Hand-over note, visit to the equipment rental firm

They want a floor-standing palletizing robot arm to rent by the month to small packing plants. It picks up cartons of up to 400 × 300 mm, keeps them level, turns them and stacks them. We would build 300 a year. The control cabinet is a separate job.

- Payload 12 kg with gripper, at 1,435 mm from the waist axis to the tool axis. An emergency stop puts 3 g downward or 2 g sideways on it.
- The waist covers at least 300° at 130°/s or more. The tool turns at least 180° either way.
- No more than 200 kg, for their hoists. Parked with the arm upright and the gripper off, no taller than 1.4 m.
- Their plinths have four M16 anchors on a 300 mm square. Their grippers fit ISO 9409-1-50-4-M6, and need one 6 mm air line and six 24 V signals.
- Supply 220 V, 3 kW.
- Dusty halls, 5 to 40 °C, with condensation after a night in the truck.

Customers' crews are rough. They release brakes, lose the zero and run the arm into its ends. Every powered arm joint must then land on something made for it, with no harm to castings or gears. The firm's own fitters must be able to change any lead without cutting or re-pinning it, and change any battery with the power off. Ten minutes without a battery must not cost the arm its position.

They will pay about €9,000 for the arm without cabinet, so it may cost us some €5,500.

We have our own turning, milling, sheet-metal work and assembly. Foundries, forges, moulders, gear cutters, welders, platers and circuit-board makers are all within a day's drive.

**Design reasoning**

**What full stretch costs**

The reach divides into 160 mm from waist to shoulder, a 590 upper arm, a 610 forearm and 85 from wrist pivot to tool. My mass estimates are 29 kg for the upper arm, 12 for the forearm with its drive, 4.5 for the levelling gear and 6 for the wrist. With both links level, wrist and payload ask 18 kg × 9.81 × 1.20 m = 212 Nm at the shoulder. The links bring that to about 400 Nm. The elbow holds about 130 Nm. A 3 g stop triples these to 1,200 and 390 Nm, and tilts the waist with about 1.5 kNm.

**Keeping a carton level without a motor for it**

A powered wrist joint would need another drive like the tool's, with an amplifier and more leads. At 2.6 kg × 9.81 × 1.20 m = 31 Nm it would load the shoulder much as a linkage does. The price decides against it. Two tie rods and a bell crank at the elbow form two parallelograms instead. The crank's pins lie 182 behind and 75 above the elbow, and 120 ahead and 108 above. A post on the turret and a horn on the wrist repeat those offsets.

The front parallelogram goes flat when the forearm rises to atan(108/120) = 42°. Limiting it to 20° leaves the rod a lever of 161 × sin 22° = 60 mm. Downward the limit is 90°, since the forearm meets the tool's motor at 95°.

**Where the motors sit**

The elbow motor and reducer weigh 7.2 kg and ride at the elbow, which costs the shoulder 42 Nm. Putting them in the turret would save that, but needs a drive rod and another large bearing. The shoulder can afford 42 Nm, and it needs no balancer either.

The waist motor stands on its own axis over a solid reducer. A hollow reducer would pass the cables through the middle, but needs an offset motor and an extra gear. With the solid one, waist and shoulder use the same type of reducer and input gear. The cables go round it inside a drum 329 mm across, which still fits the 350 mm foot.

**Four drives against their loads**

Waist, shoulder and elbow have cycloidal reducers of ratio 1 + 40 × 54/18 = 121.

- Waist: 9.5 Nm × 121 × 0.8 exceeds the reducer's 784 Nm, so 784 is the rating. On an estimated 57 kg·m², with the motor's rotor left out, that gives 14 rad/s², and full speed in 0.19 s.
- Shoulder: 7.2 × 121 × 0.8 gives about 690 Nm against 400 held. The peak is 1,960 against 1,200. Its brake holds 12 × 121 = 1,450 Nm.
- Elbow: 230 Nm against 130, and a peak of 612 against 390. Its brake holds only 3.2 × 121 = 387 Nm.
- Tool: a strain-wave unit of ratio 50 gives 33 Nm. A 12 kg carton has 12 × (0.4² + 0.3²)/12 = 0.25 kg·m², so 33 Nm brings it to the full 360°/s in 0.05 s, with the rotor left out.

The reducers' own main bearings carry the links. The 1.5 kNm of tilt at the waist, and the tilt of a deep carton at the tool, must still be confirmed against the makers' ratings.

**Iron near the floor, aluminium far out**

At 300 a year, sand castings suit the price. Dies would hardly pay back, and milling such hollow shapes from solid wastes metal and hours. The base is grey iron. Turret and upper arm are ductile iron.

The forearm swings beside the upper arm, so the payload twists that arm. It is therefore a cored box with 9 mm walls. The shoulder's peak torque stresses it below 30 MPa near the hub, so stiffness decides and iron is right.

Each kilogram at the wrist costs the shoulder 12 Nm, so forearm and wrist bracket are A356. They share one centre plane, and a centred load hardly twists the forearm. It can be an open beam with pockets from both sides and an 8 mm web, cast without a core.

**Pivots and rods**

Crank and wrist each turn on two 32004 taper roller bearings. Lip seals close them, and a cap the crank's far side. A sleeve ground for each pivot sets the preload. The cup seats are bored 0.04 under size, to stay tight in aluminium at 40 °C.

The rods are 16 mm C45 with left and right threads, so turning one levels the tool. The rear one buckles at π² × 206,000 × 3,217/590² = 19 kN. Landing on the lower wrist stop puts an estimated 245 Nm through the levelling gear, still to be tested. At the rear rod's shortest lever of 91 mm that is 2.7 kN.

**When a crew runs it into the end**

At the waist a cast dog meets a mild steel pin at 171° either way. The swing brings ½ × 57 × 2.58² = 190 J, and the motor's rotor adds to it. The pin's 20 mm neck should absorb about 250 J by bending, which is to be tested. The pin slides out through the turret's duct, so a bent one is changed on site. A rigid stop would pass the blow to the reducer.

The shoulder lands on polyurethane buffers at 41° back and 86° forward. The arm's weight puts 400 Nm/0.102 m = 4 kN on the forward one. A sleeved pin on the forearm meets the wrist bracket at 21° up and 91° down.

**Leads that a fitter can change**

In the drum the harness lies in two opposed loops, each in a 21 mm sleeve. They bend at about 68 mm, 8.5 times the thickest lead. Shoulder, elbow and wrist each have a clamped bow.

Every motor, encoder and tool lead is finished, with its plug at one end and its connector module at the other. Clamps, sleeves and grommets open. The openings, 46 mm in the duct cover and 38 × 80 and 28 × 48 in the upper arm, are sized to pass both ends.

The battery has its own hatch. On a board beside it a 0.22 F capacitor carries each encoder: 0.22 × 0.7 V/0.1 mA is about 25 minutes. Drains in base and connector box let condensation out.

**Order of building**

The waist is built upside down, so reducer, base and screws all go in from above. It is then turned over for the bending pin, upper cable clamps and motor. Shoulder, upper arm, forearm, crank and wrist follow. The rods go on late and are set to level the flange. Connector plate and battery hatch close the box last, and the leads have slack to draw the plate back 130 mm.

**Check against the brief**

- Payload and emergency stop: drive torques suffice on estimated masses; to be tested. But an emergency stop cuts those torques and leaves the load to the brakes. They must stop the motors' rotors too, which these sums leave out and which must be added before release. At the waist, 2 g sideways asks 57 × 19.6/1.435 = 780 Nm of 1,450, and the shoulder 1,200 of 1,450. The elbow asks 390 of 387, so its motor needs a stronger brake, which isn't in the model yet.
- Reach: met. At the shoulder's 85° limit the links give 160 + 588 + 610 + 85 = 1,443. A 600 forearm would end 2 mm short there. The new shoulder stops asked for below take the limit to 80°, and 610 is still enough then: 160 + 581 + 610 + 85 = 1,436.
- Waist range: met, 340°, and 338° with the thicker pin asked for below. Tool: met, 360° either way, and still over 180° with its stop.
- Waist speed: 148°/s needs 2,985 rpm, above the motor's rated 2,010, so it holds only for short swings. The 130°/s asked for needs 2,622 rpm, also above it, so the motor's torque curve must be checked before release. To be tested.
- Mass: about 175 kg by estimate; to be weighed.
- Parked height: met, 450 + 590 + 166 = 1,206 mm of the 1,400 allowed.
- Anchors: met, four 18 mm holes on a 300 mm square. Tool face: met, with holes, recess, pin and a rim of 63 mm. A rim of 68 would shut out grippers that centre on it.
- Air and signals: met, at outlets on the forearm: a 6 mm union, and a socket with six poles for signals and two for 24 V.
- Supply: 220 V met. The motors add up to 4.65 kW, so 3 kW depends on the duty. The power over a stacking cycle must be summed and the drives limited to suit; to be tested.
- Dust, temperature and condensation: to be tested.
- Landing on stops: missed in part. The angle between the two arms and the tool's turn have only the controller's limits. The elbow needs buffers between the arms, and the tool a cushioned stop with a trailing dog, as a fixed one would end its turn short of 180° either way. Shoulder and wrist stops are sized for the arm's resting weight, not for the drives' peak torque; a fall on to them is to be tested. A stretched arm falling 20° brings 400 × 0.35 = 140 J, or 47 kN over the 3 mm that an 8 mm buffer may yield, and less than 3° further on the arm strikes the rear rod or its post. The shoulder therefore needs pins that bend like the waist's and a range that ends 5° sooner both ways, and both stops need new sums for falls and peak torque. The waist's pin has only 60 J to spare for the motor's rotor and any push from its drive; to be tested. Over the 5° that the pin bends, the drive's peak of 1,960 Nm alone adds 171 J, so the neck must be thicker, and dog and boss checked for that. The pin's keeper and the turret's cable guide, 3 mm away, must make room for it, and the controller's 170° limit come in by 1°. The model below has none of these changes to the stops yet; all of them must be made before it is released.
- Changing leads: provided for, to be tried by a fitter. Battery: 25 minutes calculated; to be tested.
- Cost: not costed; castings, bought parts and hours must be priced against the €5,500 first. Sand castings, rods instead of a fifth drive, and one type of reducer for two joints serve it.

design.py (build123d, millimetres) builds the pieces and their assembly, and ends with product, the parts list, where each made piece names the folder of its shop programs. Its other words: bodies: what moves as one, the first standing still; joins: how the copies of a body hold; joints: a tree, each at 0 in the pose drawn; stops: copies that meet at the end of a range; loops: pins that close a linkage; couples: gears, screws, belts and cables; cables: drawn only; order: each copy with the way it comes from, and how far; show: about six seconds of the product at work; stands: false if it is held, hung or bolted down; mounted: what a wall, door or bench holds; carries: the load of its use; yearly: how many are made in a year; spec: the ratings, loads, sizes and flows of such a product; drives: what moves each axis; tools: tool points with their payload; unit: two parts of one bought reducer or screw. Part 1 of 5:

FILE: design.py
"""Four-axis palletizing arm: 1435 mm reach, 12 kg. The arm points to -x and its motors face -y."""
from collections import namedtuple
from functools import cache
from math import acos, asin, atan2, ceil, cos, degrees, hypot, pi, radians, sin, sqrt, tan

from build123d import *


# ---------------------------------------------------------------- axes
SHOULDER_X, SHOULDER_Z = -160, 450
UPPER_ARM, FOREARM, WRIST_REACH = 590, 610, 85
ARM_Y = 4  # centre plane of forearm and wrist
REAR_PIN, FRONT_PIN = (182, 75), (-120, 108)  # the crank's pins from the elbow; post and horn repeat them
REAR_ROD_Y, FRONT_ROD_Y = 168, 124
LEAN, DROOP = 40.5, 6
WAIST_RANGE, LEAN_RANGE, ELBOW_RANGE = (-170, 170), (-40, 85), (34, 175)  # the elbow's is the angle between the arms
DROOP_RANGE = (-20, 90)  # a buffer at the wrist ends both ways: the front parallelogram would flatten at -42, and the forearm meet the J4 motor at 95

# ---------------------------------------------------------------- shop standards
DRAFT, CORE_DRAFT, STOCK = 1.2, 1, 2.5  # sand castings: draft on patterns and in core boxes, and stock on machined faces
LEAD_IN = 0.5
PLAY = 0.04  # off the diameter of a spigot or sliding shaft
PITCH = {3: 0.5, 4: 0.7, 5: 0.8, 6: 1, 8: 1.25, 10: 1.5, 12: 1.75, 16: 2}
TAP_DRILL = {3: 2.5, 4: 3.3, 5: 4.2, 6: 5, 8: 6.8, 10: 8.5, 12: 10.2, 16: 14}
CLEARANCE = {3: 3.4, 4: 4.5, 5: 5.5, 6: 6.6, 8: 9, 10: 11}
CAP_HEAD = {3: (5.5, 2.5), 4: (7, 3), 5: (8.5, 4), 6: (10, 5), 8: (13, 6), 10: (16, 8)}  # ISO 4762: head, key
SUNK_HEAD = 2.24  # ISO 10642: head over thread
RING_DEEP, RING_WIDE = 0.8, 1.4  # an O-ring's room, in cords: squeezed by 20 %, filled to 70 %
DRILL_POINT = 140
# Grease ports take DIN 906 taper plugs, M8 x 1. The way behind a plug is too narrow to let it through
PORT_D, PORT_PITCH, PORT_DEPTH, PLUG_L, GREASE_WAY = 8, 1, 10, 8, 6
OUTLET_RING = (12, 2)  # the O-ring between a carrier's grease outlet and its link: bore and cord
SLOT_TRAVEL = 1  # Where a pilot centres a piece, its dowel only clocks it, in a radial slot that is this much longer than wide
MARK_W = 4  # At a joint's zero, a gauge blade drops into a milled slot in each of its two links.

# ---------------------------------------------------------------- drives
# Along a drive, z runs from the motor's mounting face toward the output. cord: of the O-ring round the spigot
Servo = namedtuple("Servo", "frame corner flange spigot spigot_h circle screw shaft shaft_l tip_screw key key_l stator brake cap cord")
J1_SERVO = Servo(130, 82, 25, 110, 6, 145, 8, 22, 38, 6, 6, 20, 118, 158, 205, 2)
J2_SERVO = J1_SERVO._replace(stator=105, brake=145, cap=191)
J3_SERVO = Servo(80, 53, 10, 70, 3, 90, 6, 19, 35, 5, 6, 20, 96, 136, 155, 1)
J4_SERVO = Servo(60, 39, 8, 50, 3, 70, 4, 14, 30, 5, 5, 16, 98, 138, 176, 1)

# Two-stage cycloidal reducers of the RV-80N and RV-25N class
Reducer = namedtuple("Reducer", "face seat flange end out outside pilot carrier case_circle case_screw out_circle out_screw out_count "
                                "module gear_at discs_at disc_w pin_circle pin throw disc_hole bearing bearing_w")
LARGE = Reducer(58, 70, 88, 124, 132, 189, 160, 130, 174, 8, 104, 10, 12, 1, 61, 84, 10, 140, 6, 1.3, 28, 148, 11)
SMALL = Reducer(64, 72, 86, 118, 126, 133, 113, 94, 123, 5, 60, 8, 9, 0.8, 67, 86, 8, 100, 4.2, 0.9, 20, 106, 8)
PINION_TEETH, CRANK_TEETH, RING_PINS, CASE_SCREWS = 18, 54, 40, 16
SPUR_W, BACKLASH = 8, 0.06
RATIO = 1 + RING_PINS * CRANK_TEETH // PINION_TEETH
CARRIER_RECESS, CARRIER_DOWEL, DOWEL_SEAT = 6, (8, 14), 10  # the pilot centres a carrier 2 before its dowel enters
WAVE_RATIO = 50

J1_MOTOR_Z, J2_MOTOR_Y, J3_MOTOR_Y, J4_MOTOR_Z = 245, -14, -36, -10
J1_DRIVE = Plane((0, 0, J1_MOTOR_Z), (0, -1, 0), (0, 0, -1))
J2_DRIVE = Plane((SHOULDER_X, J2_MOTOR_Y, SHOULDER_Z), (1, 0, 0), (0, 1, 0))
J3_DRIVE = Plane((0, J3_MOTOR_Y, 0), (1, 0, 0), (0, 1, 0))  # in the forearm
J4_DRIVE = Plane((-WRIST_REACH, ARM_Y, J4_MOTOR_Z), (1, 0, 0), (0, 0, -1))  # in the wrist

# ---------------------------------------------------------------- base
FOOT, FOOT_T, FOOT_R, FOOT_PAD, FOOT_RELIEF = 350, 26, 22, 76, 6
ANCHOR_PITCH, ANCHOR_HOLE, FOOT_DOWELS = 300, 18, [(-150, 110), (110, -150)]
BASE_PARTING = 10
DRUM_R, DRUM_TOP, DRUM_WALL, WELL_FLOOR = 164.5, 173, 13, 24
PEDESTAL_R, PEDESTAL_WALL, PEDESTAL_PLATE = 79, 14, 22
PEDESTAL_Z = J1_MOTOR_Z - LARGE.out
TAIL_X, TAIL_HALF, TAIL_TOP, TAIL_WEB, WEB_TOP = 212, 121, 130, 20, 168
TUNNEL_HALF, TUNNEL_TOP = 103, 116
DRAINS = [(0, -134), (0, 134)]  # outside the harness's track
WELL_R, WELL_CLIP_ANGLE = 111, 35  # the track of the harness's two loops, and their clamps on the floor
SHELF_Z, SHELF_T, SHELF_W, SHELF_ANGLE, SHELF_EDGE = 185, 10, 20, 33, 2  # the loops' upper legs slide over the stop's boss on this shelf
SHELF_SPACER, SHELF_SCREW_ANGLE = (5.3, 12, 15), 10
# The waist's hard stop: a dog cast under the turret's deck meets a pin of mild steel from either side. An overrun at full speed bends the pin's neck,
# which takes 250 J in 5 degrees of the waist, at 3.4 kNm or less. The pin slides in its boss, and is changed through the turret's duct
STOP_R, STOP_SEAT_Z, DOG_HALF, DOG_Z = 143, 171, 12, 197
BEND_NECK, BEND_SHANK, BEND_FILLET = (20, 36), (28, 44), 2  # across and long
STOP_BOSS_X, STOP_BOSS_HALF, KEEPER_AT, KEEPER_WASHER = 102, 36, (129, 14), (5.3, 15, 1.2)  # an ISO 7093 M5 washer lies over the pin's shoulder
WAIST_STOP = 180 - degrees(asin((BEND_NECK[0] / 2 + DOG_HALF) / STOP_R))
# The outer pin and the tapped lug on the turret take a dog of the user's, where a cell allows less travel.
OUTER_PIN_AT, OUTER_PIN_TOP = (186, -36), 170
STOP_PIN_D, STOP_PIN_L, STOP_BOSS_D, STOP_BOSS_FLOOR = 20, 68, 42, 6  # it is set in retaining compound
BEND_PIN_FOOT, STOP_PIN_FOOT = (STOP_R, 0, STOP_SEAT_Z - BEND_SHANK[1]), (*OUTER_PIN_AT, OUTER_PIN_TOP - STOP_PIN_L)
J1_OUTLET_Z, J1_OUTLET_D, J1_OUTLET_THREAD = 102, 8, 10  # the waist's grease leaves by the pedestal, toward the tunnel

BOX_END, BOX_HALF, BOX_Z, BOX_WALL, BOX_FRONT = 291, 146, (10, 169), 6, 8
GASKET_T, PLATE_T = 1, 4
PLATE_X = BOX_END + GASKET_T + PLATE_T
BOX_SCREWS = [(y, z) for y in (-112, 112) for z in (36, 106)]
BOX_EARTH = (0, 140)  # an earth screw of its own, through the box into the base
PLATE_SCREWS = [(y, z) for y in (-136, 0, 136) for z in (20, 159)]
# Size 16B bulkhead housings: holes on 32 x 103, cut-out 35 x 82, a hinged frame with four slots of 14.6 for a module or two half modules each
SOCKETS, SOCKET_HOLES, SOCKET_CUT = [(-97, 87), (-36, 87)], (32, 103), (35, 82)
SOCKET_SLOTS, MODULE_PITCH, HALF_MODULE_Y = 4, 14.6, 8
AIR_INLET, BULKHEAD_D, GREASE_OUTLET, GREASE_UNION_D = (4, 50), 12, (4, J1_OUTLET_Z), 14
BULKHEAD_HOLE = BULKHEAD_D + 0.5
BOX_DRAIN = (280, -40)
BOARD_AT, BOARD, BOARD_HOLES, BOARD_T, STANDOFF_H = (78, 120), (76, 60), (66, 50), 1.6, 8
BOARD_IN, BOARD_OUT, BOARD_PLUG_H = (30, 0), (-28, 0), 7  # its two sockets
BATTERY_AT, BATTERY, BATTERY_HOLES = (74, 52), (58, 32, 18), 68
HATCH, HATCH_CUT = (108, 64), (84, 40)  # the battery comes out with a hatch of its own
HATCH_SCREWS = (94, 50)

# ---------------------------------------------------------------- turret
SKIRT_R, SKIRT_Z, DECK_R, DECK_Z, DECK_T = 174.5, 175, 159, 236, 14
HUB_R, GREASE_ROOM_R, MOTOR_WALL = 97, 77.5, 26
PLINTH, PLINTH_Z, MOTOR_LAND, MOTOR_LAND_R = (-68, 84, 108), 242.5, (130, 162), 48
RING_R, RECESS_R, RING_FACE_Y, RECESS_FLOOR_Y, RING_RIB_Y = 96, 88, -20, -3, -10
CHEEK_Y, CHEEK_REAR_X, CHEEK_SLOPE_Z = (-68, 54), -68, (373, 432)
CHEEK_FRONT = [(-255, 436), (-228, 272), (-200, 218), (-186, 211)]
CHEEK_WALL = 13
CHEEK_BEVEL = (22, 18)
CHEEK_WINDOW_Y, CHEEK_WINDOW_Z, CHEEK_HOLE = (-18, 38), (290, 390), (-189, 274)
LUG_X, LUG_R, LUG_Z = -191, 17, 207
SIDE_WALL = [(-78, -60), (-39.5, -134), (43, -134), (43, -118), (-30, -118), (-60, -60)]  # at its foot
SIDE_WALL_TOP, SIDE_BOSSES, SIDE_BOSS_D, SIDE_BOSS_Y = 338, [(x, z) for x in (-15, 20) for z in (258, 313)], 24, -137
DUCT_R, DUCT_HALF, DUCT_Z, DUCT_FLOOR = 220, 82, (187, 266), 8
SLOT_R, SLOT_ANGLE, SLOT_W = 126, 33.5, 68
# A cover lies sunk in the duct, on a ledge, and lets the harness out through two grommets
DUCT_RIM, DUCT_WALL, LEDGE_Z, COVER_T, COVER_GAP = 5.5, 10.5, 256, 2, 1.5
COVER_SCREWS, COVER_LUG = [(x, k * y) for x, y in ((202, 46), (166, 68)) for k in (-1, 1)], 12
GROMMET, BUNDLE_D = (46, 52, 3), 18  # hole, flange and its thickness; six lines of 6, or two of 8 and two of 6. The hole passes every plug.
# Each loop hangs in two clamps, on a lug in an end of the slot. Their screws face up, under the cover
DECK_CLIP_R, DECK_CLIP_ANGLE, DECK_CLIP_TURN, DECK_CLIP_PITCH, DECK_LUG_Z, DECK_LUG = 116.5, 33, 8, 13, (211, 220), (13, 42, 30)
DUCT_RISE = 42.5  # from the clamps back to the grommet
GUIDE_R, GUIDE_T, GUIDE_Z, GUIDE_START = 126.5, 6, 190, 62  # with the hub, this wall guides the loops' upper legs
POST_X, POST_Z = SHOULDER_X + REAR_PIN[0], SHOULDER_Z + REAR_PIN[1]
POST_SEAT_Y, POST_SEAT_Z, POST_WALL = 140, (248, 328), (72, 24)
POST_SCREWS = [(POST_X + x, z) for x in (-18, 18) for z in (262, 314)]
POST_DOWELS = [(POST_X + x, 288) for x in (-18, 18)]
POST_T, POST_BOSS_Y, PIN_BOSS_R = 12, 122, 18
# The shoulder's bow lies in one plane behind the arm, between two block clamps to DIN 3015-1, group 3
BLOCK_CLAMP, BLOCK_SCREWS, BLOCK_Y = (50, 30, 36), 33, 177
POST_CLAMP, ARM_CLAMP = (POST_X, 372, 190), (-25, 135, 70)  # x, z and the way that the bow runs there, from +x toward +z

# The shoulder's stop is screwed down with the reducer's case. Leaning back, the arm's tongue meets its upper buffer; leaning forward,
# a dog on the arm's hub meets the lower one. Both do so before the arm meets the post or the rear rod. From the shoulder's axis
LEAN_STOPS, BUFFER, BUFFER_STUD, BUFFER_Y = (-41, 86), (25, 8), (6, 12), 113
STOP_FOOT, STOP_FOOT_R, STOP_FOOT_ANGLE, STOP_SCREW_SEAT = 12, (80.2, 100), 64, 10
STOP_HEAD_Y, STOP_HEAD_X, STOP_HEAD_BACK = 125.5, (89, 115), 95
STOP_SCREW_PLACES = (0, 1, 2, 13, 14, 15)  # among the case's screws
ARM_DOG_R, ARM_DOG_T, ARM_DOG_Y = (85, 116), (16, 36), (99, 113, 156)  # toe and tip; tip and root; toe, root and back

# ---------------------------------------------------------------- upper arm, z along it from the shoulder
ARM_HALF, ARM_TAPER, ARM_WALL, ARM_PARTING = 72, 0.04, 9, 150
ARM_NEAR, ARM_FAR, ARM_CROWN = 100, 168, 8
NOTCH_Y, NOTCH_Z = 128, (116, 466)
ARM_WINDOWS, ARM_WINDOW, FAR_WINDOW_Z, FAR_WINDOW = (217, 393), (60, 80), 326, (38, 80)
BUFFER_HOLES = [(-44.5, 104), (44.5, 104), (-27.5, 480), (27.5, 480)]
FAR_WALL_HOLES = [(-18, 205), (18, 205), (30, 228), (-15, 421), (25, 418)]
TONGUE_Z, HEAD_COLLAR = (90, 507), (83, 4)  # the tips of the two tongues between the buffer seats; the step round the head
TONGUE_FLANK = (23, TONGUE_Z[0]), (37, NOTCH_Z[0])
ARM_BANDS = [(86, 126, 3.5), (120, 131, 1.5), (454, 510, 2)]  # raised faces at both ends: from, to and rise
SIDE_NOTCH_Z, SIDE_NOTCH = 87, (4, 18, 9)
HEAD_R, HEAD_BOSS_R, ARM_END_Y = 60, 53, 172
HUB_RECESS_R, HUB_SCREW_Y, HEAD_BORE, HEAD_SCREW_Y = 62, 140, 84, 110
HUB_SLOT_Y, HUB_SLOT = 157.5, (50, 17)  # the core is held through it, and the arm drains by it
ARM_EARTH, EARTH_BOSS_D = (22, 135), 18
# The harness enters the arm by the far window and leaves under the elbow. Both openings pass the plugs of J3 and J4
CABLE_EXIT_Z, CABLE_EXIT, EXIT_PAD_X = 492, (28, 48), 55
ENTRY_BLOCK, ENTRY_SCREWS = (36, 76, 10), 62  # it is split, and grips the harness where it leaves the arm

# ---------------------------------------------------------------- forearm, along -x from the elbow
ELBOW_R, ELBOW_RECESS_R, BEAM_HALF_W, SLAB_HALF_W = 77, 68, 31, 20
TIP_R, BEAM_ROOT = 29, (-100, 48)
POCKETS, POCKET_RIM, WEB_T = [(-246, -110), (-400, -262), (-556, -415)], 24.5, 8
ELBOW_PAD, GREASE_BOSSES, GREASE_BOSS_R = (-54, 52, 82), [(17, 53), (17, -53)], 8.6
TOP_BOSSES = (-115, -310, -510)
TIP_W = 64
WEB_HOLES = [(-236, -8), (-236, 8), (-390, 0)]  # for the screws that hold the casting on the mill
FOREARM_CLIPS, FOREARM_CLIP_TURNS, J3_LEAD_CLIP = [(-176, 28), (-254, -24)], (60, -90), (78.5, ARM_Y)
J4_LEAD_CLIP = (-475, 17.5)  # from here the wrist's bow swings out past the droop stop's buffer and ear
SERVICE_X, SERVICE_Z, SERVICE_HOLES = -407.5, -12, (-9, 9)
# The droop stop backs up the controller after a brake release or a lost zero: a sleeved pin behind the forearm meets the wrist bracket's
# far wall going down, and an ear of the bracket going up. From the wrist pivot
DROOP_PIN_AT, DROOP_PIN, DROOP_PIN_SEAT, DROOP_BUFFER, DROOP_BOSS_R, FAR_POCKET_START = (47, 12), (12, 60), 33, (20, 26), 13, -530
DROOP_PIN_D, DROOP_PIN_HOLE = DROOP_PIN[0] + 0.01, DROOP_PIN[0] - 0.02  # m6 in N7: tight in aluminium when warm
EAR_TOP, EAR_END, EAR_ROOT, EAR_Y = -16, (54, -23), (14, -29), 62

# ---------------------------------------------------------------- crank and wrist
# 32004 taper roller bearings and 28 x 42 x 7 lip seals
BEARING, SEAL, SHOULDER_W, SHOULDER_D = (20, 42, 15), (28, 42, 7), 10, 35
BEARING_T, CONE_W = 15.1, 14.95  # overall and cone widths, in the middle of their tolerances to ISO 492
CUP_SEAT, CUP_BORE = BEARING[1] - 0.04, 33.2  # P7: tight in aluminium when warm; the cup's small bore
CRANK_Y, CRANK_T, CRANK_HUB_R, CRANK_HUB_Y = 183, 14, 35, (182, 232)
CRANK_FRONT_Y, CRANK_SHOULDER_Y = 162, 205
STUB_FLANGE, STUB_FLANGE_T, STUB_CIRCLE, STUB_PILOT = 118, 8, 102, 6
CAP_CIRCLE, CAP_H = 57, 28
WRIST_HALF, WRIST_FRONT, WRIST_Z, WRIST_CORNER = 55, -133, (-14.5, 18), 24
WRIST_PARTING, HORN_Y = 46, (36, 70)
WRIST_WALL_Y = (40, ARM_Y + WRIST_HALF)  # the far wall takes the droop stop's load to the horn; its back is flush with the plate
FORK_HALF, FORK_X, PIVOT_BOSS_R, PIVOT_HALF = 35, -35, 25, 60
MOTOR_OPENING, OPENING_R = 65, 9.5
WRIST_CLIP = 52  # up the sloping edge of the far wall
# Size 20 strain-wave unit and what hangs under it, from the J4 motor's face
WAVE_D, WAVE_OUT_D, WAVE_CIRCLE, WAVE_OUT_CIRCLE, WAVE_BORE = 92, 70, 84, 62, 50
WAVE_AT, WAVE_END, WAVE_OUT, HUB_END, NECK_END, FLANGE_END = 16, 27, 37, 51, 55, 68
# The tool face is that of ISO 9409-1-50-4-M6. Tools centre in its recess or on its rim, so both are kept free of paint.
FLANGE_D, TOOL_CIRCLE, TOOL_RECESS, TOOL_PIN = 63, 50, 31.5, 6
FLANGE_NECK, FLANGE_PILOT, FLANGE_CIRCLE = 54, 30, 45

# ---------------------------------------------------------------- rods, with size 12 female rod ends to ISO 12240-4
ROD_D, ROD_SHOULDER, ROD_THREAD, ROD_FLATS = 16, 64, 34, 13
PIN_D, BALL_W, BALL_D, EYE_D, EYE_W, EYE_LENGTH = 12, 16, 22, 32, 12, 50
STUD_D, STUD_FLATS, PIN_THREAD = 22, 19, 23
PIN_WASHER = (13, 24, 2.5)  # ISO 7089 M12, between each ball of the rear rod and its boss, so that the eye's shank swings clear


# ================================================================ features that many pieces share
def polar(radius, angle):
    return radius * cos(radians(angle)), radius * sin(radians(angle))


def circle_of(diameter, count, start=0):
    return [polar(diameter / 2, start + 360 * k / count) for k in range(count)]


def corners_of(width, height, centre=(0, 0)):
    return [(centre[0] + i * width / 2, centre[1] + j * height / 2) for i, j in ((-1, -1), (1, -1), (1, 1), (-1, 1))]


def flank(y):
    """The plane at y that faces the motors' side; a sketch on it reads (x, z)."""
    return Plane.XZ.offset(-y)


def outline(corners):
    """A face through corners (u, v), or (u, v, radius) where a corner is rounded."""
    points, runs = [Vector(*c[:2]) for c in corners], []
    for k, here in enumerate(points):
        a, b = (points[k - 1] - here).normalized(), (points[(k + 1) % len(points)] - here).normalized()
        radius, half = corners[k][2] if len(corners[k]) > 2 else 0, radians(a.get_angle(b)) / 2
        reach = radius / tan(half)
        runs.append((here + a * reach, here + (a + b).normalized() * (radius / sin(half) - radius), here + b * reach))
    edges = []
    for run, following in zip(runs, runs[1:] + runs[:1]):
        if (run[0] - run[2]).length > 1e-6:
            edges.append(Edge.make_three_point_arc(*run))
        edges.append(Edge.make_line(run[2], following[0]))
    face = Face(Wire(edges))
    return face if face.normal_at().Z > 0 else Face(Wire([e.reversed() for e in edges[::-1]]))


def prism(plane, corners, length, taper=0, mode=Mode.ADD):
    return extrude(plane * outline(corners), length, taper=taper, mode=mode)


def turned(profile, plane=Plane.XY, mode=Mode.ADD):
    """Revolves corners (radius, height) about the plane's normal."""
    return revolve(plane * (Plane.XZ * outline(profile)), Axis(plane.origin, plane.z_dir), mode=mode)


def disc(diameter, start, end, plane=Plane.XY, mode=Mode.ADD, bore=0):
    return turned([(bore / 2, start), (diameter / 2, start), (diameter / 2, end), (bore / 2, end)], plane, mode)


def drawn(sketch, ahead, behind, taper=DRAFT, mode=Mode.ADD):
    """A sketch on a parting plane, drawn with draft to both sides."""
    halves = [Solid.extrude_taper(side, side.normal_at() * length, taper)
              for face in sketch.faces() for side, length in ((face, ahead), (-face, behind)) if length]
    if mode != Mode.PRIVATE:
        add(halves, mode=mode)
    return halves


def rounded(solid, axis, ends, radius):
    """The solid with the edges of its first (0) or last (-1) face along an axis rounded."""
    return solid.fillet(radius, [edge for end in ends for edge in solid.faces().filter_by(axis).sort_by(axis)[end].edges()])


def seat(plane, diameter, depth, above=5):
    """A bore with a lead-in, sunk into the plane from the side that it faces."""
    r = diameter / 2
    turned([(0, above), (r + LEAD_IN, above), (r + LEAD_IN, 0), (r, -LEAD_IN), (r, -depth), (0, -depth)], plane, Mode.SUBTRACT)


def faced(plane, diameter, above=6):
    """Takes the stock off a round face."""
    disc(diameter, 0, above, plane, Mode.SUBTRACT)


def facing(origin, normal):
    """A plane with its x along the piece's x where it can be, else along y."""
    return Plane(origin, (0, 1, 0) if abs(normal[0]) else (1, 0, 0), normal)


def turned_round(plane, offset=0):
    """The plane, shifted along its normal and facing the other way."""
    return Plane(plane.offset(offset).origin, plane.x_dir, -plane.z_dir)


# kind: drill, tap, ream, spot (flat bottom) or sink (90 degrees); mouths: points on the face; way: out of the face
Holes = namedtuple("Holes", "kind d depth mouths way pitch")


def holes(kind, d, depth, plane, spots, way=1, pitch=None):
    """A set of holes in a plane; way -1 if the metal lies on the side that the plane faces."""
    return Holes(kind, d, depth, [plane.from_local_coords(s) for s in spots], plane.z_dir * way, pitch or PITCH.get(d))


def grease_port(name, plane, spots, length, way=1):
    """The thread for a taper plug, and the way behind it."""
    return {name: holes("tap", PORT_D, PORT_DEPTH, plane, spots, way, PORT_PITCH), f"{name} way": holes("drill", GREASE_WAY, length, plane, spots, way)}


def carrier_seat_holes(joint, plane):
    """In the face that a carrier is bolted to: the room for the O-ring round the grease outlet."""
    bore, cord = OUTLET_RING
    return {f"{joint} outlet ring": holes("spot", bore + 2 * cord, RING_DEEP * cord, plane, [(0, 0)], -1)}


def pilot_of(h):
    """Diameter and full depth of the drill that goes first."""
    if h.kind == "tap":
        return TAP_DRILL[h.d] if h.pitch == PITCH[h.d] else h.d - h.pitch, h.depth + 2 * h.pitch
    return (round(h.d - (0.2 if h.d <= 13 else 0.5), 1), h.depth + 1.5) if h.kind == "ream" else (h.d, h.depth)


def drilled(*sets):
    for h in sets:
        (pilot, deep), r = pilot_of(h), h.d / 2
        point = [(pilot / 2, -deep), (0, -deep - pilot / 2 / tan(radians(DRILL_POINT / 2)))]
        profile = {"drill": point, "spot": [(r, -h.depth), (0, -h.depth)], "sink": [(r, 0), (0, -r)]}.get(h.kind, [(r, -h.depth), (pilot / 2, -h.depth), *point])
        tool = Solid.revolve(Plane.XZ * outline([(0, 1), (r, 1), *profile]), 360, Axis.Z)
        add([tool.moved(Plane(m, z_dir=h.way).location) for m in h.mouths], mode=Mode.SUBTRACT)


# A zero mark runs in from an edge, from start to end, in a plane that faces the cutter.
Mark = namedtuple("Mark", "plane start end depth")


def marked(*marks):
    for m in marks:
        with BuildSketch(m.plane.offset(2), mode=Mode.PRIVATE) as slot:
            SlotCenterPoint((Vector(m.start) + Vector(m.end)) / 2, m.end, MARK_W)
        extrude(slot.sketch, -m.depth - 2, mode=Mode.SUBTRACT)


# A dowel's slot: its mouth faces the cutter, and has its x along the radius from the pilot's axis.
DowelSlot = namedtuple("DowelSlot", "mouth width depth")


def slot_outline(slot, grow=0):
    with BuildSketch(mode=Mode.PRIVATE) as plan:
        SlotCenterToCenter(SLOT_TRAVEL, slot.width + 2 * grow)
    return slot.mouth * plan.face()


def slotted(*slots):
    for slot in slots:
        extrude(slot_outline(slot), -slot.depth, mode=Mode.SUBTRACT)
        loft([slot_outline(slot._replace(mouth=slot.mouth.offset(rise)), LEAD_IN + rise) for rise in (-LEAD_IN, LEAD_IN)], ruled=True, mode=Mode.SUBTRACT)


def threads_of(*sets):
    return [{"male": False, "d": h.d, "pitch": h.pitch, "from": list(m), "to": list(m - h.way * h.depth)} for h in sets if h.kind == "tap" for m in h.mouths]


def male(d, start, end, pitch=None):
    return {"male": True, "d": d, "pitch": pitch or PITCH[d], "from": [0, 0, start], "to": [0, 0, end]}


def block_seat(x, z, heading):
    """Where a block clamp stands; its y runs along the bow."""
    return Plane((x, BLOCK_Y, z), (-sin(radians(heading)), 0, cos(radians(heading))), (0, 1, 0))


def block_pad(plane, foot_y):
    """The cast pad under a block clamp."""
    prism(plane.offset(foot_y - BLOCK_Y), [(*c, 7) for c in corners_of(BLOCK_CLAMP[0] + 1, BLOCK_CLAMP[1] + 1)], BLOCK_Y + STOCK - foot_y, 2)


def case_spots(reducer):
    return circle_of(reducer.case_circle, CASE_SCREWS, 180 / CASE_SCREWS)


def carrier_spots(reducer):
    return circle_of(reducer.out_circle, reducer.out_count, 180 / reducer.out_count)


def carrier_dowel(reducer):
    return [(-reducer.carrier * 0.17, 0)]


def carrier_slot(plane, reducer):
    """For a carrier's dowel, in the face that the carrier is bolted to."""
    (across, length), at = CARRIER_DOWEL, plane.from_local_coords(*carrier_dowel(reducer))
    return DowelSlot(turned_round(plane.shift_origin(at)), across + PLAY, length - DOWEL_SEAT + 1)


def motor_spots(servo):
    return circle_of(servo.circle, 4, 45)


def ring_step(servo):
    """Diameter and depth of the step that holds the O-ring round a motor's spigot."""
    return servo.spigot + 2 * RING_DEEP * servo.cord, RING_WIDE * servo.cord


RELIEF_W = 4  # thread relief
# Rubber-lined P-clips, loop and screw: for the sleeves round the waist's loops and the elbow's bow, and for a motor's two leads
WAIST_CLIP, BEAM_CLIP, LEAD_CLIP, CLIP_T = (21, 5), (17, 5), (12, 5), 1.5


def clip_middle(size):
    """The middle of a clip's loop, from its screw."""
    return size[0] / 2 + 8, 0, size[0] / 2 + CLIP_T


def thread_end(d, tip, shoulder):
    """Profile of a male thread from its chamfered tip to the relief at its shoulder."""
    r, root, way = d / 2, d / 2 - round(0.7 * PITCH[d], 1), 1 if shoulder > tip else -1
    return [(root, tip), (r, tip + way * (r - root)), (r, shoulder - way * RELIEF_W), (root, shoulder - way * RELIEF_W), (root, shoulder)]


def flats(across, start, end):
    for k in (-1, 1):
        prism(Plane.XY.offset(start), corners_of(10, 40, (k * (across / 2 + 5), 0)), end - start, mode=Mode.SUBTRACT)


def arc_band(radius, start, sweep, width):
    with BuildSketch() as band:
        with BuildLine(mode=Mode.PRIVATE) as middle:
            CenterArc((0, 0), radius, start, sweep)
        SlotArc(middle.edge(), width)
    return band.sketch


def spur_gear(teeth, module, start=0):
    """Involute teeth of 20 degrees, the first one centred on the angle start."""
    pitch = module * teeth / 2
    base, tip, root = pitch * cos(radians(20)), pitch + module, pitch - 1.25 * module

    def half(radius):
        roll = sqrt(max(radius**2 / base**2 - 1, 0))
        return degrees((pi * module / 2 - BACKLASH) / (2 * pitch) + tan(radians(20)) - radians(20) - roll + atan2(roll, 1))

    foot, edges = max(base, root), []
    radii = [foot + (tip - foot) * k / 4 for k in range(5)]
    for k in range(teeth):
        mid, step = start + 360 * k / teeth, 360 / teeth
        for side in (-1, 1):
            edges.append(Edge.make_spline([Vector(polar(r, mid + side * half(r))) for r in radii]))
            if foot > root:
                edges.append(Edge.make_line(polar(root, mid + side * half(foot)), polar(foot, mid + side * half(foot))))
        edges.append(Edge.make_three_point_arc(polar(tip, mid - half(tip)), polar(tip, mid), polar(tip, mid + half(tip))))
        edges.append(Edge.make_three_point_arc(polar(root, mid + half(foot)), polar(root, mid + step / 2), polar(root, mid + step - half(foot))))
    return Face(Wire.combine(edges)[0])


# ================================================================ base
PEDESTAL_SIDE = Plane.YZ.offset(PEDESTAL_R + 0.5)
BASE_MARK = Mark(Plane.XY.offset(DRUM_TOP), (0, DRUM_R + 2), (0, DRUM_R - 5), 6)
BASE_SLOT = carrier_slot(J1_DRIVE.offset(LARGE.out), LARGE)
SIDES, WELL_SCREW_R = (1, -1), WELL_R + clip_middle(WAIST_CLIP)[0]  # the arm's loop lies on the far side, the turret motors' on the near one
SHELF_SCREWS, SPACER_Z = [polar(WELL_R, k * SHELF_SCREW_ANGLE) for k in SIDES], SHELF_Z - SHELF_SPACER[2]
BASE_HOLES = {
    "drain": holes("drill", 11, WELL_FLOOR - FOOT_RELIEF + 1, Plane.XY.offset(FOOT_RELIEF), DRAINS, -1),
    "anchor face": holes("spot", 34, 2, Plane.XY.offset(FOOT_T), corners_of(ANCHOR_PITCH, ANCHOR_PITCH)),
    "anchor": holes("drill", ANCHOR_HOLE, FOOT_T + 1, Plane.XY, corners_of(ANCHOR_PITCH, ANCHOR_PITCH), -1),
    "foot dowel": holes("ream", 12, FOOT_T + 2, Plane.XY, FOOT_DOWELS, -1),
    "clip": holes("tap", 5, WELL_FLOOR - FOOT_RELIEF + 2, Plane.XY.offset(FOOT_RELIEF), [polar(WELL_SCREW_R, k * WELL_CLIP_ANGLE) for k in SIDES], -1),
    "carrier screw face": holes("spot", 18, 3, J1_DRIVE.offset(LARGE.out + PEDESTAL_PLATE + 3), carrier_spots(LARGE)),
    "carrier screw": holes("drill", CLEARANCE[10], PEDESTAL_PLATE + 4, J1_DRIVE.offset(LARGE.out), carrier_spots(LARGE), -1),
    **carrier_seat_holes("J1", J1_DRIVE.offset(LARGE.out)),
    "J1 outlet": holes("drill", J1_OUTLET_D + 1, PEDESTAL_Z - J1_OUTLET_Z + 5, J1_DRIVE.offset(LARGE.out), [(0, 0)], -1),
    "J1 outlet thread": holes("tap", J1_OUTLET_THREAD, PORT_DEPTH, PEDESTAL_SIDE, [(0, J1_OUTLET_Z)], pitch=PORT_PITCH),
    "J1 outlet way": holes("drill", J1_OUTLET_D, PEDESTAL_R, PEDESTAL_SIDE, [(0, J1_OUTLET_Z)]),
    "inner pin": holes("spot", BEND_SHANK[0], DRUM_TOP - BEND_PIN_FOOT[2], Plane.XY.offset(DRUM_TOP), [(STOP_R, 0)]),
    "inner pin's vent": holes("drill", 8, BEND_PIN_FOOT[2] - TUNNEL_TOP + 2, Plane(BEND_PIN_FOOT), [(0, 0)]),
    "keeper face": holes("spot", 16, DRUM_TOP - STOP_SEAT_Z, Plane.XY.offset(DRUM_TOP), [KEEPER_AT]),
    "keeper": holes("tap", 5, 12, Plane.XY.offset(STOP_SEAT_Z), [KEEPER_AT]),
    "shelf face": holes("spot", 16, DRUM_TOP - SPACER_Z, Plane.XY.offset(DRUM_TOP), SHELF_SCREWS),
    "shelf": holes("tap", 5, 13, Plane.XY.offset(SPACER_Z), SHELF_SCREWS),
    "outer pin": holes("spot", STOP_PIN_D, TAIL_TOP + 0.5 - STOP_PIN_FOOT[2], Plane.XY.offset(TAIL_TOP + 0.5), [OUTER_PIN_AT]),
    "outer pin's vent": holes("drill", 8, STOP_BOSS_FLOOR + 1, Plane(STOP_PIN_FOOT), [(0, 0)]),
    "box screw": holes("tap", 6, 16, Plane.YZ.offset(TAIL_X), [*BOX_SCREWS, BOX_EARTH]),
}


def base_tunnel():
    """The room from the cable well to the connector box"""
    half, top = TUNNEL_HALF, TUNNEL_TOP
    section = [(-half, WELL_FLOOR + 2, 10), (half, WELL_FLOOR + 2, 10), (half, top, 10), (-half, top, 10)]
    with BuildPart() as tunnel:
        prism(Plane.YZ.offset(PEDESTAL_R + 12), section, TAIL_X - PEDESTAL_R + 30)
        boss, foot = STOP_BOSS_D / 2, STOP_PIN_FOOT[2] - STOP_BOSS_FLOOR
        turned([(0, foot), (boss - 3, foot, 3), (boss - 2, top), (0, top)], Plane((*OUTER_PIN_AT, 0)), Mode.SUBTRACT)
    return tunnel.part


@cache
def base_body():
    """The base as its pattern forms it, with stock on pads, pedestal and rear face."""
    slope, parting = tan(radians(DRAFT)), Plane.XY.offset(BASE_PARTING)
    top, ceiling = PEDESTAL_Z + CARRIER_RECESS + STOCK, PEDESTAL_Z - PEDESTAL_PLATE - 2
    rim_r = DRUM_R - (DRUM_TOP - FOOT_T) * slope
    with BuildPart() as base:
        with BuildSketch(parting, mode=Mode.PRIVATE) as foot:
            RectangleRounded(FOOT, FOOT, FOOT_R)
        drawn(foot.sketch, FOOT_T - BASE_PARTING, BASE_PARTING + STOCK)
        fillet(base.edges().group_by(Axis.Z)[-1], 2)
        gap = FOOT / 2 - FOOT_PAD
        relief = [(-gap - STOCK - 1, -STOCK - 1), (gap + STOCK + 1, -STOCK - 1), (gap - FOOT_RELIEF, FOOT_RELIEF), (FOOT_RELIEF - gap, FOOT_RELIEF)]
        for plane in (Plane.XZ, Plane.YZ):
            prism(plane.offset(-FOOT), relief, 2 * FOOT, mode=Mode.SUBTRACT)
        turned([(0, FOOT_T - 1), (DRUM_R + 6, FOOT_T - 1), (DRUM_R + 6, FOOT_T), (DRUM_R, FOOT_T, 3), (rim_r, DRUM_TOP, 1.5), (0, DRUM_TOP)])
        # the tail that carries the box, and the web beside the stop pin
        tail_x, half = TAIL_X + STOCK + 2.5, TAIL_HALF + 1
        rise = TAIL_TOP + 0.5 - BASE_PARTING
        lean = rise * slope
        section = [(-half, BASE_PARTING), (half, BASE_PARTING), (half - lean, TAIL_TOP - 7, 3), (half - lean - 7, TAIL_TOP + 0.5, 3),
                   (TAIL_WEB + 1, TAIL_TOP + 0.5, 3), (TAIL_WEB, WEB_TOP, 3), (-TAIL_WEB, WEB_TOP, 3), (-TAIL_WEB - 1, TAIL_TOP + 0.5, 3),
                   (lean + 7 - half, TAIL_TOP + 0.5, 3), (lean - half, TAIL_TOP - 7, 3)]
        prism(Plane.YZ.offset(60), section, tail_x - 60)
        prism(flank(FOOT / 2), [(tail_x, BASE_PARTING), (tail_x + 9, BASE_PARTING), (tail_x + 9, 200), (tail_x - 190 * slope, 200)], FOOT, mode=Mode.SUBTRACT)
        # the well in which the harness loops round the reducer, and the hollow pedestal
        wall_r, fall = rim_r - DRUM_WALL + 1, (DRUM_TOP - WELL_FLOOR) * slope
        land = LARGE.carrier / 2 - STOCK
        with BuildPart(mode=Mode.PRIVATE) as well:
            turned([(0, DRUM_TOP + 1), (wall_r, DRUM_TOP + 1), (wall_r - fall, WELL_FLOOR, 6), (PEDESTAL_R + 2.2, WELL_FLOOR, 6), (PEDESTAL_R, top, 2),
                    (land, top), (land - 0.3, PEDESTAL_Z + STOCK), (0, PEDESTAL_Z + STOCK)])
            boss = [(STOP_BOSS_X, -STOP_BOSS_HALF, 5), (DRUM_R, -STOP_BOSS_HALF), (DRUM_R, STOP_BOSS_HALF), (STOP_BOSS_X, STOP_BOSS_HALF, 5)]
            prism(Plane.XY.offset(TUNNEL_TOP - 1), boss, DRUM_TOP - TUNNEL_TOP + 3, DRAFT, Mode.SUBTRACT)  # the bending pin's boss, over the tunnel
        add(well.part, mode=Mode.SUBTRACT)
        room = PEDESTAL_R - PEDESTAL_WALL
        turned([(0, 0), (room + 2.5, 0), (room, ceiling, 5), (0, ceiling)], mode=Mode.SUBTRACT)
    return base.part


@cache
def make_base():
    with BuildPart() as base:
        add(base_body())
        add(base_tunnel(), mode=Mode.SUBTRACT)
        prism(Plane.XY, corners_of(2 * FOOT, 2 * FOOT), -10, mode=Mode.SUBTRACT)
        prism(Plane.YZ.offset(TAIL_X), corners_of(2 * FOOT, 2 * FOOT), 10, mode=Mode.SUBTRACT)
        rim = Plane.XY.offset(PEDESTAL_Z + CARRIER_RECESS)
        faced(rim, 2 * PEDESTAL_R + 10)
        seat(rim, LARGE.carrier, CARRIER_RECESS)
        drilled(*BASE_HOLES.values())
        seat(Plane((STOP_R, 0, DRUM_TOP)), BEND_SHANK[0], 1)
        slotted(BASE_SLOT)
        marked(BASE_MARK)
    return base.part


def stop_pin_profile():
    r = (STOP_PIN_D - PLAY) / 2
    return [(0, 0), (r - 0.5, 0), (r, 2), (r, STOP_PIN_L - 1), (r - 1, STOP_PIN_L), (0, STOP_PIN_L)]


@cache
def make_stop_pin():
    with BuildPart() as pin:
        turned(stop_pin_profile())
    return pin.part


def bending_pin_profile():
    r, neck, shoulder, top = (BEND_SHANK[0] - PLAY) / 2, BEND_NECK[0] / 2, BEND_SHANK[1], BEND_SHANK[1] + BEND_NECK[1]
    return [(0, 0), (r - 1, 0), (r, 1), (r, shoulder), (neck, shoulder, BEND_FILLET), (neck, top - 1), (neck - 1, top), (0, top)]


@cache
def make_bending_pin():
    with BuildPart() as pin:
        turned(bending_pin_profile())
    return pin.part


SHELF_TOP, SHELF_SINK = Plane.XY.offset(SHELF_T), 1  # the screws' heads lie that far under the face
SHELF_HOLES = {
    "screw": holes("drill", CLEARANCE[5], SHELF_T + 1, SHELF_TOP, SHELF_SCREWS),
    "screw seat": holes("sink", 5 * SUNK_HEAD + 2 * SHELF_SINK, 0, SHELF_TOP, SHELF_SCREWS),
}


def shelf_blank():
    return arc_band(WELL_R, -SHELF_ANGLE, 2 * SHELF_ANGLE, SHELF_W)


@cache
def make_loop_shelf():
    with BuildPart() as shelf:
        extrude(shelf_blank(), SHELF_T, dir=(0, 0, 1))
        chamfer(shelf.edges().group_by(Axis.Z)[-1], SHELF_EDGE)
        drilled(*SHELF_HOLES.values())
    return shelf.part


BOX_HOLES = {
    "screw face": holes("spot", 12, 2, Plane.YZ.offset(TAIL_X + BOX_FRONT), BOX_SCREWS),
    "screw": holes("drill", CLEARANCE[6], BOX_FRONT + 1, Plane.YZ.offset(TAIL_X), [*BOX_SCREWS, BOX_EARTH], -1),
    "plate screw": holes("tap", 4, 10, Plane.YZ.offset(BOX_END), PLATE_SCREWS),
    "drain": holes("drill", 6, BOX_WALL + 2, Plane.XY.offset(BOX_Z[0] - 0.5), [BOX_DRAIN], -1),
}
BOX_MID, BOX_H = sum(BOX_Z) / 2, BOX_Z[1] - BOX_Z[0]
BOX_WINDOW = (184, 76)


def box_room(grow=0):
    """The box's mouth: an oblong less the lugs for the plate's screws."""
    with BuildSketch() as room:
        with Locations((0, BOX_MID)):
            Rectangle(2 * (BOX_HALF - BOX_WALL + grow), BOX_H - 2 * (BOX_WALL - grow))
        for y, z in PLATE_SCREWS:
            with Locations((y * 1.05, BOX_MID + (z - BOX_MID) * 1.1)):
                RectangleRounded(30 if y else 16, 30, 7, mode=Mode.SUBTRACT)
        fillet([v for v in room.vertices() if abs(abs(v.X) - BOX_HALF + BOX_WALL - grow) < 0.01 or abs(abs(v.Y - BOX_MID) - BOX_H / 2 + BOX_WALL - grow) < 0.01], 3)
    return room.sketch

@cache
def box_body():
    rim, length = Plane.YZ.offset(BOX_END + STOCK), BOX_END - TAIL_X + 2 * STOCK
    with BuildPart() as box:
        with BuildSketch(rim, mode=Mode.PRIVATE) as outside:
            with Locations((0, BOX_MID)):
                RectangleRounded(2 * BOX_HALF, BOX_H, 6)
        drawn(outside.sketch, 0, length, -DRAFT)
        drawn(rim * box_room(), 0, length - STOCK - BOX_FRONT, mode=Mode.SUBTRACT)
        fillet(box.faces().filter_by(Axis.X).sort_by(Axis.X)[1].edges(), 2.5)
        with BuildSketch(rim.offset(-length), mode=Mode.PRIVATE) as window:
            with Locations((0, (WELL_FLOOR + TUNNEL_TOP) / 2 + 2)):
                RectangleRounded(*BOX_WINDOW, 12)
        drawn(window.sketch, 13, 0, -2, Mode.SUBTRACT)
    return box.part


@cache
def make_connector_box():
    with BuildPart() as box:
        add(box_body())
        split(bisect_by=Plane.YZ.offset(TAIL_X), keep=Keep.TOP)
        split(bisect_by=Plane.YZ.offset(BOX_END), keep=Keep.BOTTOM)
        drilled(*BOX_HOLES.values())
    return box.part


# The plate, the hatch and their gaskets lie flat, their outer face up; x and y are the robot's y and z
PLATE_TOP = Plane.XY.offset(PLATE_T)
PLATE_HOLES = {
    "screw": holes("drill", CLEARANCE[4], PLATE_T + 1, PLATE_TOP, PLATE_SCREWS),
    "screw seat": holes("sink", 4 * SUNK_HEAD, 0, PLATE_TOP, PLATE_SCREWS),
    "socket": holes("tap", 4, PLATE_T + 2, PLATE_TOP, [p for at in SOCKETS for p in corners_of(*SOCKET_HOLES, at)]),
    "hatch": holes("tap", 4, PLATE_T + 2, PLATE_TOP, corners_of(*HATCH_SCREWS, BATTERY_AT)),
    "standoff": holes("ream", 4.2, PLATE_T + 1, PLATE_TOP, corners_of(*BOARD_HOLES, BOARD_AT)),
}
HATCH_HOLES = {
    "screw": holes("drill", CLEARANCE[4], PLATE_T + 1, PLATE_TOP, corners_of(*HATCH_SCREWS)),
    "battery": holes("tap", 3, PLATE_T + 2, PLATE_TOP, circle_of(BATTERY_HOLES, 2)),
}


def plate_blank():
    with BuildSketch() as blank:
        with Locations((0, BOX_MID)):
            RectangleRounded(2 * BOX_HALF, BOX_H, 6)
        with Locations(*SOCKETS):
            RectangleRounded(*SOCKET_CUT, 2, mode=Mode.SUBTRACT)
        with Locations(BATTERY_AT):
            RectangleRounded(*HATCH_CUT, 4, mode=Mode.SUBTRACT)
        with Locations(AIR_INLET):
            Circle(BULKHEAD_HOLE / 2, mode=Mode.SUBTRACT)
        with Locations(GREASE_OUTLET):
            Circle((GREASE_UNION_D + 0.5) / 2, mode=Mode.SUBTRACT)
    return blank.sketch


@cache
def make_connector_plate():
    with BuildPart() as plate:
        extrude(plate_blank(), PLATE_T)
        drilled(*PLATE_HOLES.values())
    return plate.part


@cache
def make_plate_gasket():
    with BuildPart() as gasket:
        with BuildSketch():
            with Locations((0, BOX_MID)):
                RectangleRounded(2 * BOX_HALF - 2, BOX_H - 2, 5)
            add(box_room(), mode=Mode.SUBTRACT)
            with Locations(*PLATE_SCREWS):
                Circle(CLEARANCE[4] / 2, mode=Mode.SUBTRACT)
        extrude(amount=GASKET_T)
    return gasket.part


def hatch_blank():
    with BuildSketch() as blank:
        RectangleRounded(*HATCH, 6)
    return blank.sketch


@cache
def make_battery_hatch():
    with BuildPart() as hatch:
        extrude(hatch_blank(), PLATE_T)
        drilled(*HATCH_HOLES.values())
    return hatch.part


@cache
def make_hatch_gasket():
    with BuildPart() as gasket:
        with BuildSketch():
            add(hatch_blank())
            RectangleRounded(*HATCH_CUT, 4, mode=Mode.SUBTRACT)
            with GridLocations(*HATCH_SCREWS, 2, 2):
                Circle(CLEARANCE[4] / 2, mode=Mode.SUBTRACT)
        extrude(amount=GASKET_T)
    return gasket.part


@cache
def make_battery_board():
    """Shares the backup battery among the four encoders"""
    with BuildPart() as board:
        with BuildSketch():
            Rectangle(*BOARD)
            with Locations(*corners_of(*BOARD_HOLES)):
                Circle(1.6, mode=Mode.SUBTRACT)
        extrude(amount=BOARD_T)
    return board.part


# ================================================================ turret
# Grease goes into each reducer beside its motor, passes the gears, discs and bearings, and leaves through the middle of the carrier.
INLET_R = J1_SERVO.circle / 2
TURRET_MARKS = {"J1": Mark(turned_round(Plane.XY, SKIRT_Z + 1), (0, -SKIRT_R - 4), (0, -DRUM_R - 2), 8),
                "J2": Mark(J2_DRIVE.offset(LARGE.seat), (0, -RING_R - 3), (0, 3 - RING_R), 8)}
# The middle of each pair of deck clamps, level with its lug: x points outward, and y along the loop
DECK_LUGS = [Plane((*polar(DECK_CLIP_R, k * DECK_CLIP_ANGLE), DECK_LUG_Z[1]), (*polar(1, k * (DECK_CLIP_ANGLE + DECK_CLIP_TURN)), 0), (0, 0, k)) for k in SIDES]
DECK_SCREWS = [tuple(lug.from_local_coords((clip_middle(WAIST_CLIP)[0], k * DECK_CLIP_PITCH / 2)))[:2] for lug in DECK_LUGS for k in SIDES]
GROMMETS = [tuple(lug.from_local_coords((0, -DUCT_RISE)))[:2] for lug in DECK_LUGS]
TURRET_HOLES = {
    "J1 case": holes("tap", 8, 20, J1_DRIVE.offset(LARGE.seat), case_spots(LARGE)),
    "J1 motor": holes("tap", 8, 18, J1_DRIVE, motor_spots(J1_SERVO), -1),
    **grease_port("J1 inlet", J1_DRIVE, [(-INLET_R, 0)], MOTOR_WALL + 1, -1),
    "cover": holes("tap", 5, 12, Plane.XY.offset(LEDGE_Z), COVER_SCREWS),
    "stop lug": holes("tap", 12, 18, Plane.XY.offset(LUG_Z), [(LUG_X, 0)], -1),
    "clip": holes("tap", 5, DECK_LUG_Z[1] - DECK_LUG_Z[0] + 2, Plane.XY.offset(DECK_LUG_Z[1]), DECK_SCREWS),
    "J2 case": holes("tap", 8, 20, J2_DRIVE.offset(LARGE.seat), case_spots(LARGE)),
    "post screw": holes("tap", 8, 22, flank(POST_SEAT_Y), POST_SCREWS, -1),
    "post dowel": holes("ream", 8, 11, flank(POST_SEAT_Y), POST_DOWELS, -1),
    "J2 motor": holes("tap", 8, 19, J2_DRIVE, motor_spots(J2_SERVO), -1),
    **grease_port("J2 inlet", flank(RING_RIB_Y), [(SHOULDER_X, SHOULDER_Z + INLET_R)], MOTOR_WALL),
    "side pad": holes("tap", 8, 21, flank(SIDE_BOSS_Y), SIDE_BOSSES),
    "cheek": holes("tap", 12, 18, flank(CHEEK_Y[0]), [CHEEK_HOLE]),
}
MOTOR_PAD = 133


def cable_slot(inset):
    return arc_band(SLOT_R, -SLOT_ANGLE, 2 * SLOT_ANGLE, SLOT_W - 2 * inset)


def duct_outline(inset):
    with BuildSketch() as duct:
        Circle(DUCT_R - inset)
        add(outline([(125, inset - DUCT_HALF), (300, inset - DUCT_HALF), (300, DUCT_HALF - inset), (125, DUCT_HALF - inset)]), mode=Mode.INTERSECT)
        fillet([v for v in duct.vertices() if 150 < v.X and abs(v.Y) > 1], 4)
    return duct.sketch


def cheek_outline():
    centre, front = Vector(SHOULDER_X, SHOULDER_Z), CHEEK_FRONT[1:]
    foot, top = CHEEK_REAR_X + 1, CHEEK_REAR_X - 2.5  # the rear face leans, to leave its core
    rear_z = SHOULDER_Z - sqrt(RING_R**2 - (top - SHOULDER_X) ** 2)
    with BuildSketch() as cheek:
        with BuildLine():
            touch = centre + Vector(polar(RING_R, 188.5))
            Polyline(touch, *front, (foot, front[-1][1]), (top, rear_z))
            ThreePointArc((top, rear_z), centre + Vector(0, RING_R), touch)
        make_face()
    return cheek.sketch


@cache
def turret_shoulder():
    """The cheek with the J2 ring and the lifting loop; it is drawn along y from y = 0."""
    near, far = CHEEK_Y
    axis, seat_y = facing((SHOULDER_X, 0, SHOULDER_Z), (0, 1, 0)), J2_MOTOR_Y + LARGE.seat + STOCK
    slope = tan(radians(DRAFT))
    with BuildPart() as shoulder:
        drawn(flank(0) * cheek_outline(), -near, far)
        # the face steps back above the crease, and its front edge is bevelled
        crease, top = CHEEK_SLOPE_Z
        prism(Plane.YZ.offset(-300), [(near - 8, crease - 10), (RING_FACE_Y, top, 12), (RING_FACE_Y, 600), (near - 8, 600)], 300, mode=Mode.SUBTRACT)
        wide, deep = CHEEK_BEVEL
        for a, b in ((CHEEK_FRONT[0], CHEEK_FRONT[1]), (CHEEK_FRONT[1], CHEEK_FRONT[2])):
            start, way = Vector(a[0], near, a[1]), Vector(b[0] - a[0], 0, b[1] - a[1]).normalized()
            across = Plane(start - way * 30, (0, 1, 0), way)
            prism(across, [(-deep / 2, 1.5 * wide), (1.5 * deep, -wide / 2), (-deep / 2, -wide / 2)], hypot(b[0] - a[0], b[1] - a[1]) + 70, mode=Mode.SUBTRACT)
        disc(2 * (RING_R - far * slope) - 1, far - 1, seat_y, axis)
        with BuildSketch(flank(20), mode=Mode.PRIVATE) as eye:
            add(outline([(-160, 537), (-78.5, 575, 14), (-78.5, 490)]))
            with Locations((SHOULDER_X, SHOULDER_Z)):
                Circle(RING_R + 7, mode=Mode.SUBTRACT)
            fillet([v for v in eye.vertices() if hypot(v.X - SHOULDER_X, v.Y - SHOULDER_Z) < RING_R + 8], 4)
        with BuildPart(mode=Mode.PRIVATE) as loop:
            drawn(flank(0) * outline([(-200, 532), (-66.5, 594, 27), (-66.5, 452), (-120, 500)]), 7, 8, 4)
            extrude(eye.sketch, 40, mode=Mode.SUBTRACT)
        add(rounded(loop.part.solid(), Axis.Y, (0, -1), 3))
        with BuildPart(mode=Mode.PRIVATE) as nose:
            with BuildSketch(Plane.XY.offset(LUG_Z)):
                SlotCenterPoint((LUG_X + 20, 0), (LUG_X, 0), 2 * LUG_R)
            extrude(amount=36)
        add(nose.part)
        # the motor's recess with its pad and ribs
        turned([(0, RECESS_FLOOR_Y), (RECESS_R - 0.5, RECESS_FLOOR_Y, 3), (RECESS_R + 1.5, -80), (0, -80)], axis, Mode.SUBTRACT)
        floor = flank(RECESS_FLOOR_Y + 1).shift_origin((SHOULDER_X, RECESS_FLOOR_Y + 1, SHOULDER_Z))
        with BuildSketch(floor, mode=Mode.PRIVATE) as pad:
            Rectangle(MOTOR_PAD, MOTOR_PAD)
            Circle(J2_SERVO.corner + 1, mode=Mode.INTERSECT)
        drawn(pad.sketch, RECESS_FLOOR_Y + 1 - J2_MOTOR_Y + STOCK, 0, 2)
        prism(floor, corners_of(30, 2 * RECESS_R + 3), RECESS_FLOOR_Y + 1 - RING_RIB_Y, 3)
        prism(floor, corners_of(28, 8, (0, RECESS_R - 2)), RECESS_FLOOR_Y + 4 - RING_RIB_Y, 3)
        # grease room and motor bore
        bore, wall = J2_SERVO.spigot / 2 - STOCK, J2_MOTOR_Y + MOTOR_WALL
        turned([(0, -30), (bore + 0.7, -30), (bore, 0), (bore + 0.2, wall), (GREASE_ROOM_R - 1.2, wall, 3), (GREASE_ROOM_R, seat_y + 1), (0, seat_y + 1)], axis, Mode.SUBTRACT)
    return shoulder.part


@cache
def turret_table():
    """Skirt, deck, side walls and cable duct."""
    with BuildPart() as table:
        turned([(0, SKIRT_Z + 1), (DRUM_R + 1, SKIRT_Z + 1), (DRUM_R + 1, SKIRT_Z + 5), (SKIRT_R, SKIRT_Z + 5, 2), (SKIRT_R, SKIRT_Z + 18, 20), (DECK_R, DECK_Z, 3), (0, DECK_Z)])
        disc(2 * HUB_R, SKIRT_Z - STOCK, SKIRT_Z + 2)
        # zero-mark pad
        with BuildSketch(flank(-150), mode=Mode.PRIVATE) as mark:
            add(outline([(-16, SKIRT_Z + 2), (16, SKIRT_Z + 2), (16, 210, 15.5), (-16, 210, 15.5)]))
        add(rounded(drawn(mark.sketch, 29, 0, mode=Mode.PRIVATE)[0], Axis.Y, [0], 2))
        back, front, half = PLINTH
        prism(Plane.XY.offset(DECK_Z - 1), [(back - 2, CHEEK_Y[0] + 8, 6), (back + 26, -half, 6), (front, -half, 6), (front, half, 6), (back - 2, half, 6)], PLINTH_Z - DECK_Z + 1, 5)
        prism(Plane.XY.offset(DECK_Z), [(*c, MOTOR_LAND_R) for c in corners_of(*MOTOR_LAND)], J1_MOTOR_Z + STOCK - DECK_Z, DRAFT)
        # the wall with the four bosses
        add(rounded(drawn(Plane.XY.offset(DECK_Z - 1) * outline([(*c, 5) for c in SIDE_WALL]), SIDE_WALL_TOP - DECK_Z + 1, 0, CORE_DRAFT, Mode.PRIVATE)[0], Axis.Z, [-1], 2.5))
        end = SIDE_WALL[2][0] - 1
        prism(flank(-110), [(end - 16, SIDE_WALL_TOP + 1), (end + 1, SIDE_WALL_TOP + 1), (end + 1, SIDE_WALL_TOP - 16)], 30, mode=Mode.SUBTRACT)
        with BuildSketch(flank(-130), mode=Mode.PRIVATE) as bosses:
            with Locations(*SIDE_BOSSES):
                Circle(SIDE_BOSS_D / 2 + 0.5)
        add([rounded(boss, Axis.Y, [0], 1.5) for boss in drawn(bosses.sketch, -130 - SIDE_BOSS_Y, 0, 4, Mode.PRIVATE)])
        # the wall that carries the rod post
        middle = POST_SEAT_Y + STOCK + 2 - POST_WALL[1] / 2
        prism(Plane.XY.offset(DECK_Z - 1), [(*c, 3) for c in corners_of(*POST_WALL, (POST_X, middle))], POST_SEAT_Z[1] + 3 - DECK_Z, CORE_DRAFT)
        drawn(Plane.XY.offset(DUCT_Z[0]) * duct_outline(-0.7), DUCT_Z[1] - DUCT_Z[0], 0, CORE_DRAFT)
        drawn(Plane.XY.offset(DECK_Z - 1) * cable_slot(-0.3), DUCT_Z[1] - DECK_Z + 1, 0, CORE_DRAFT)
    return table.part
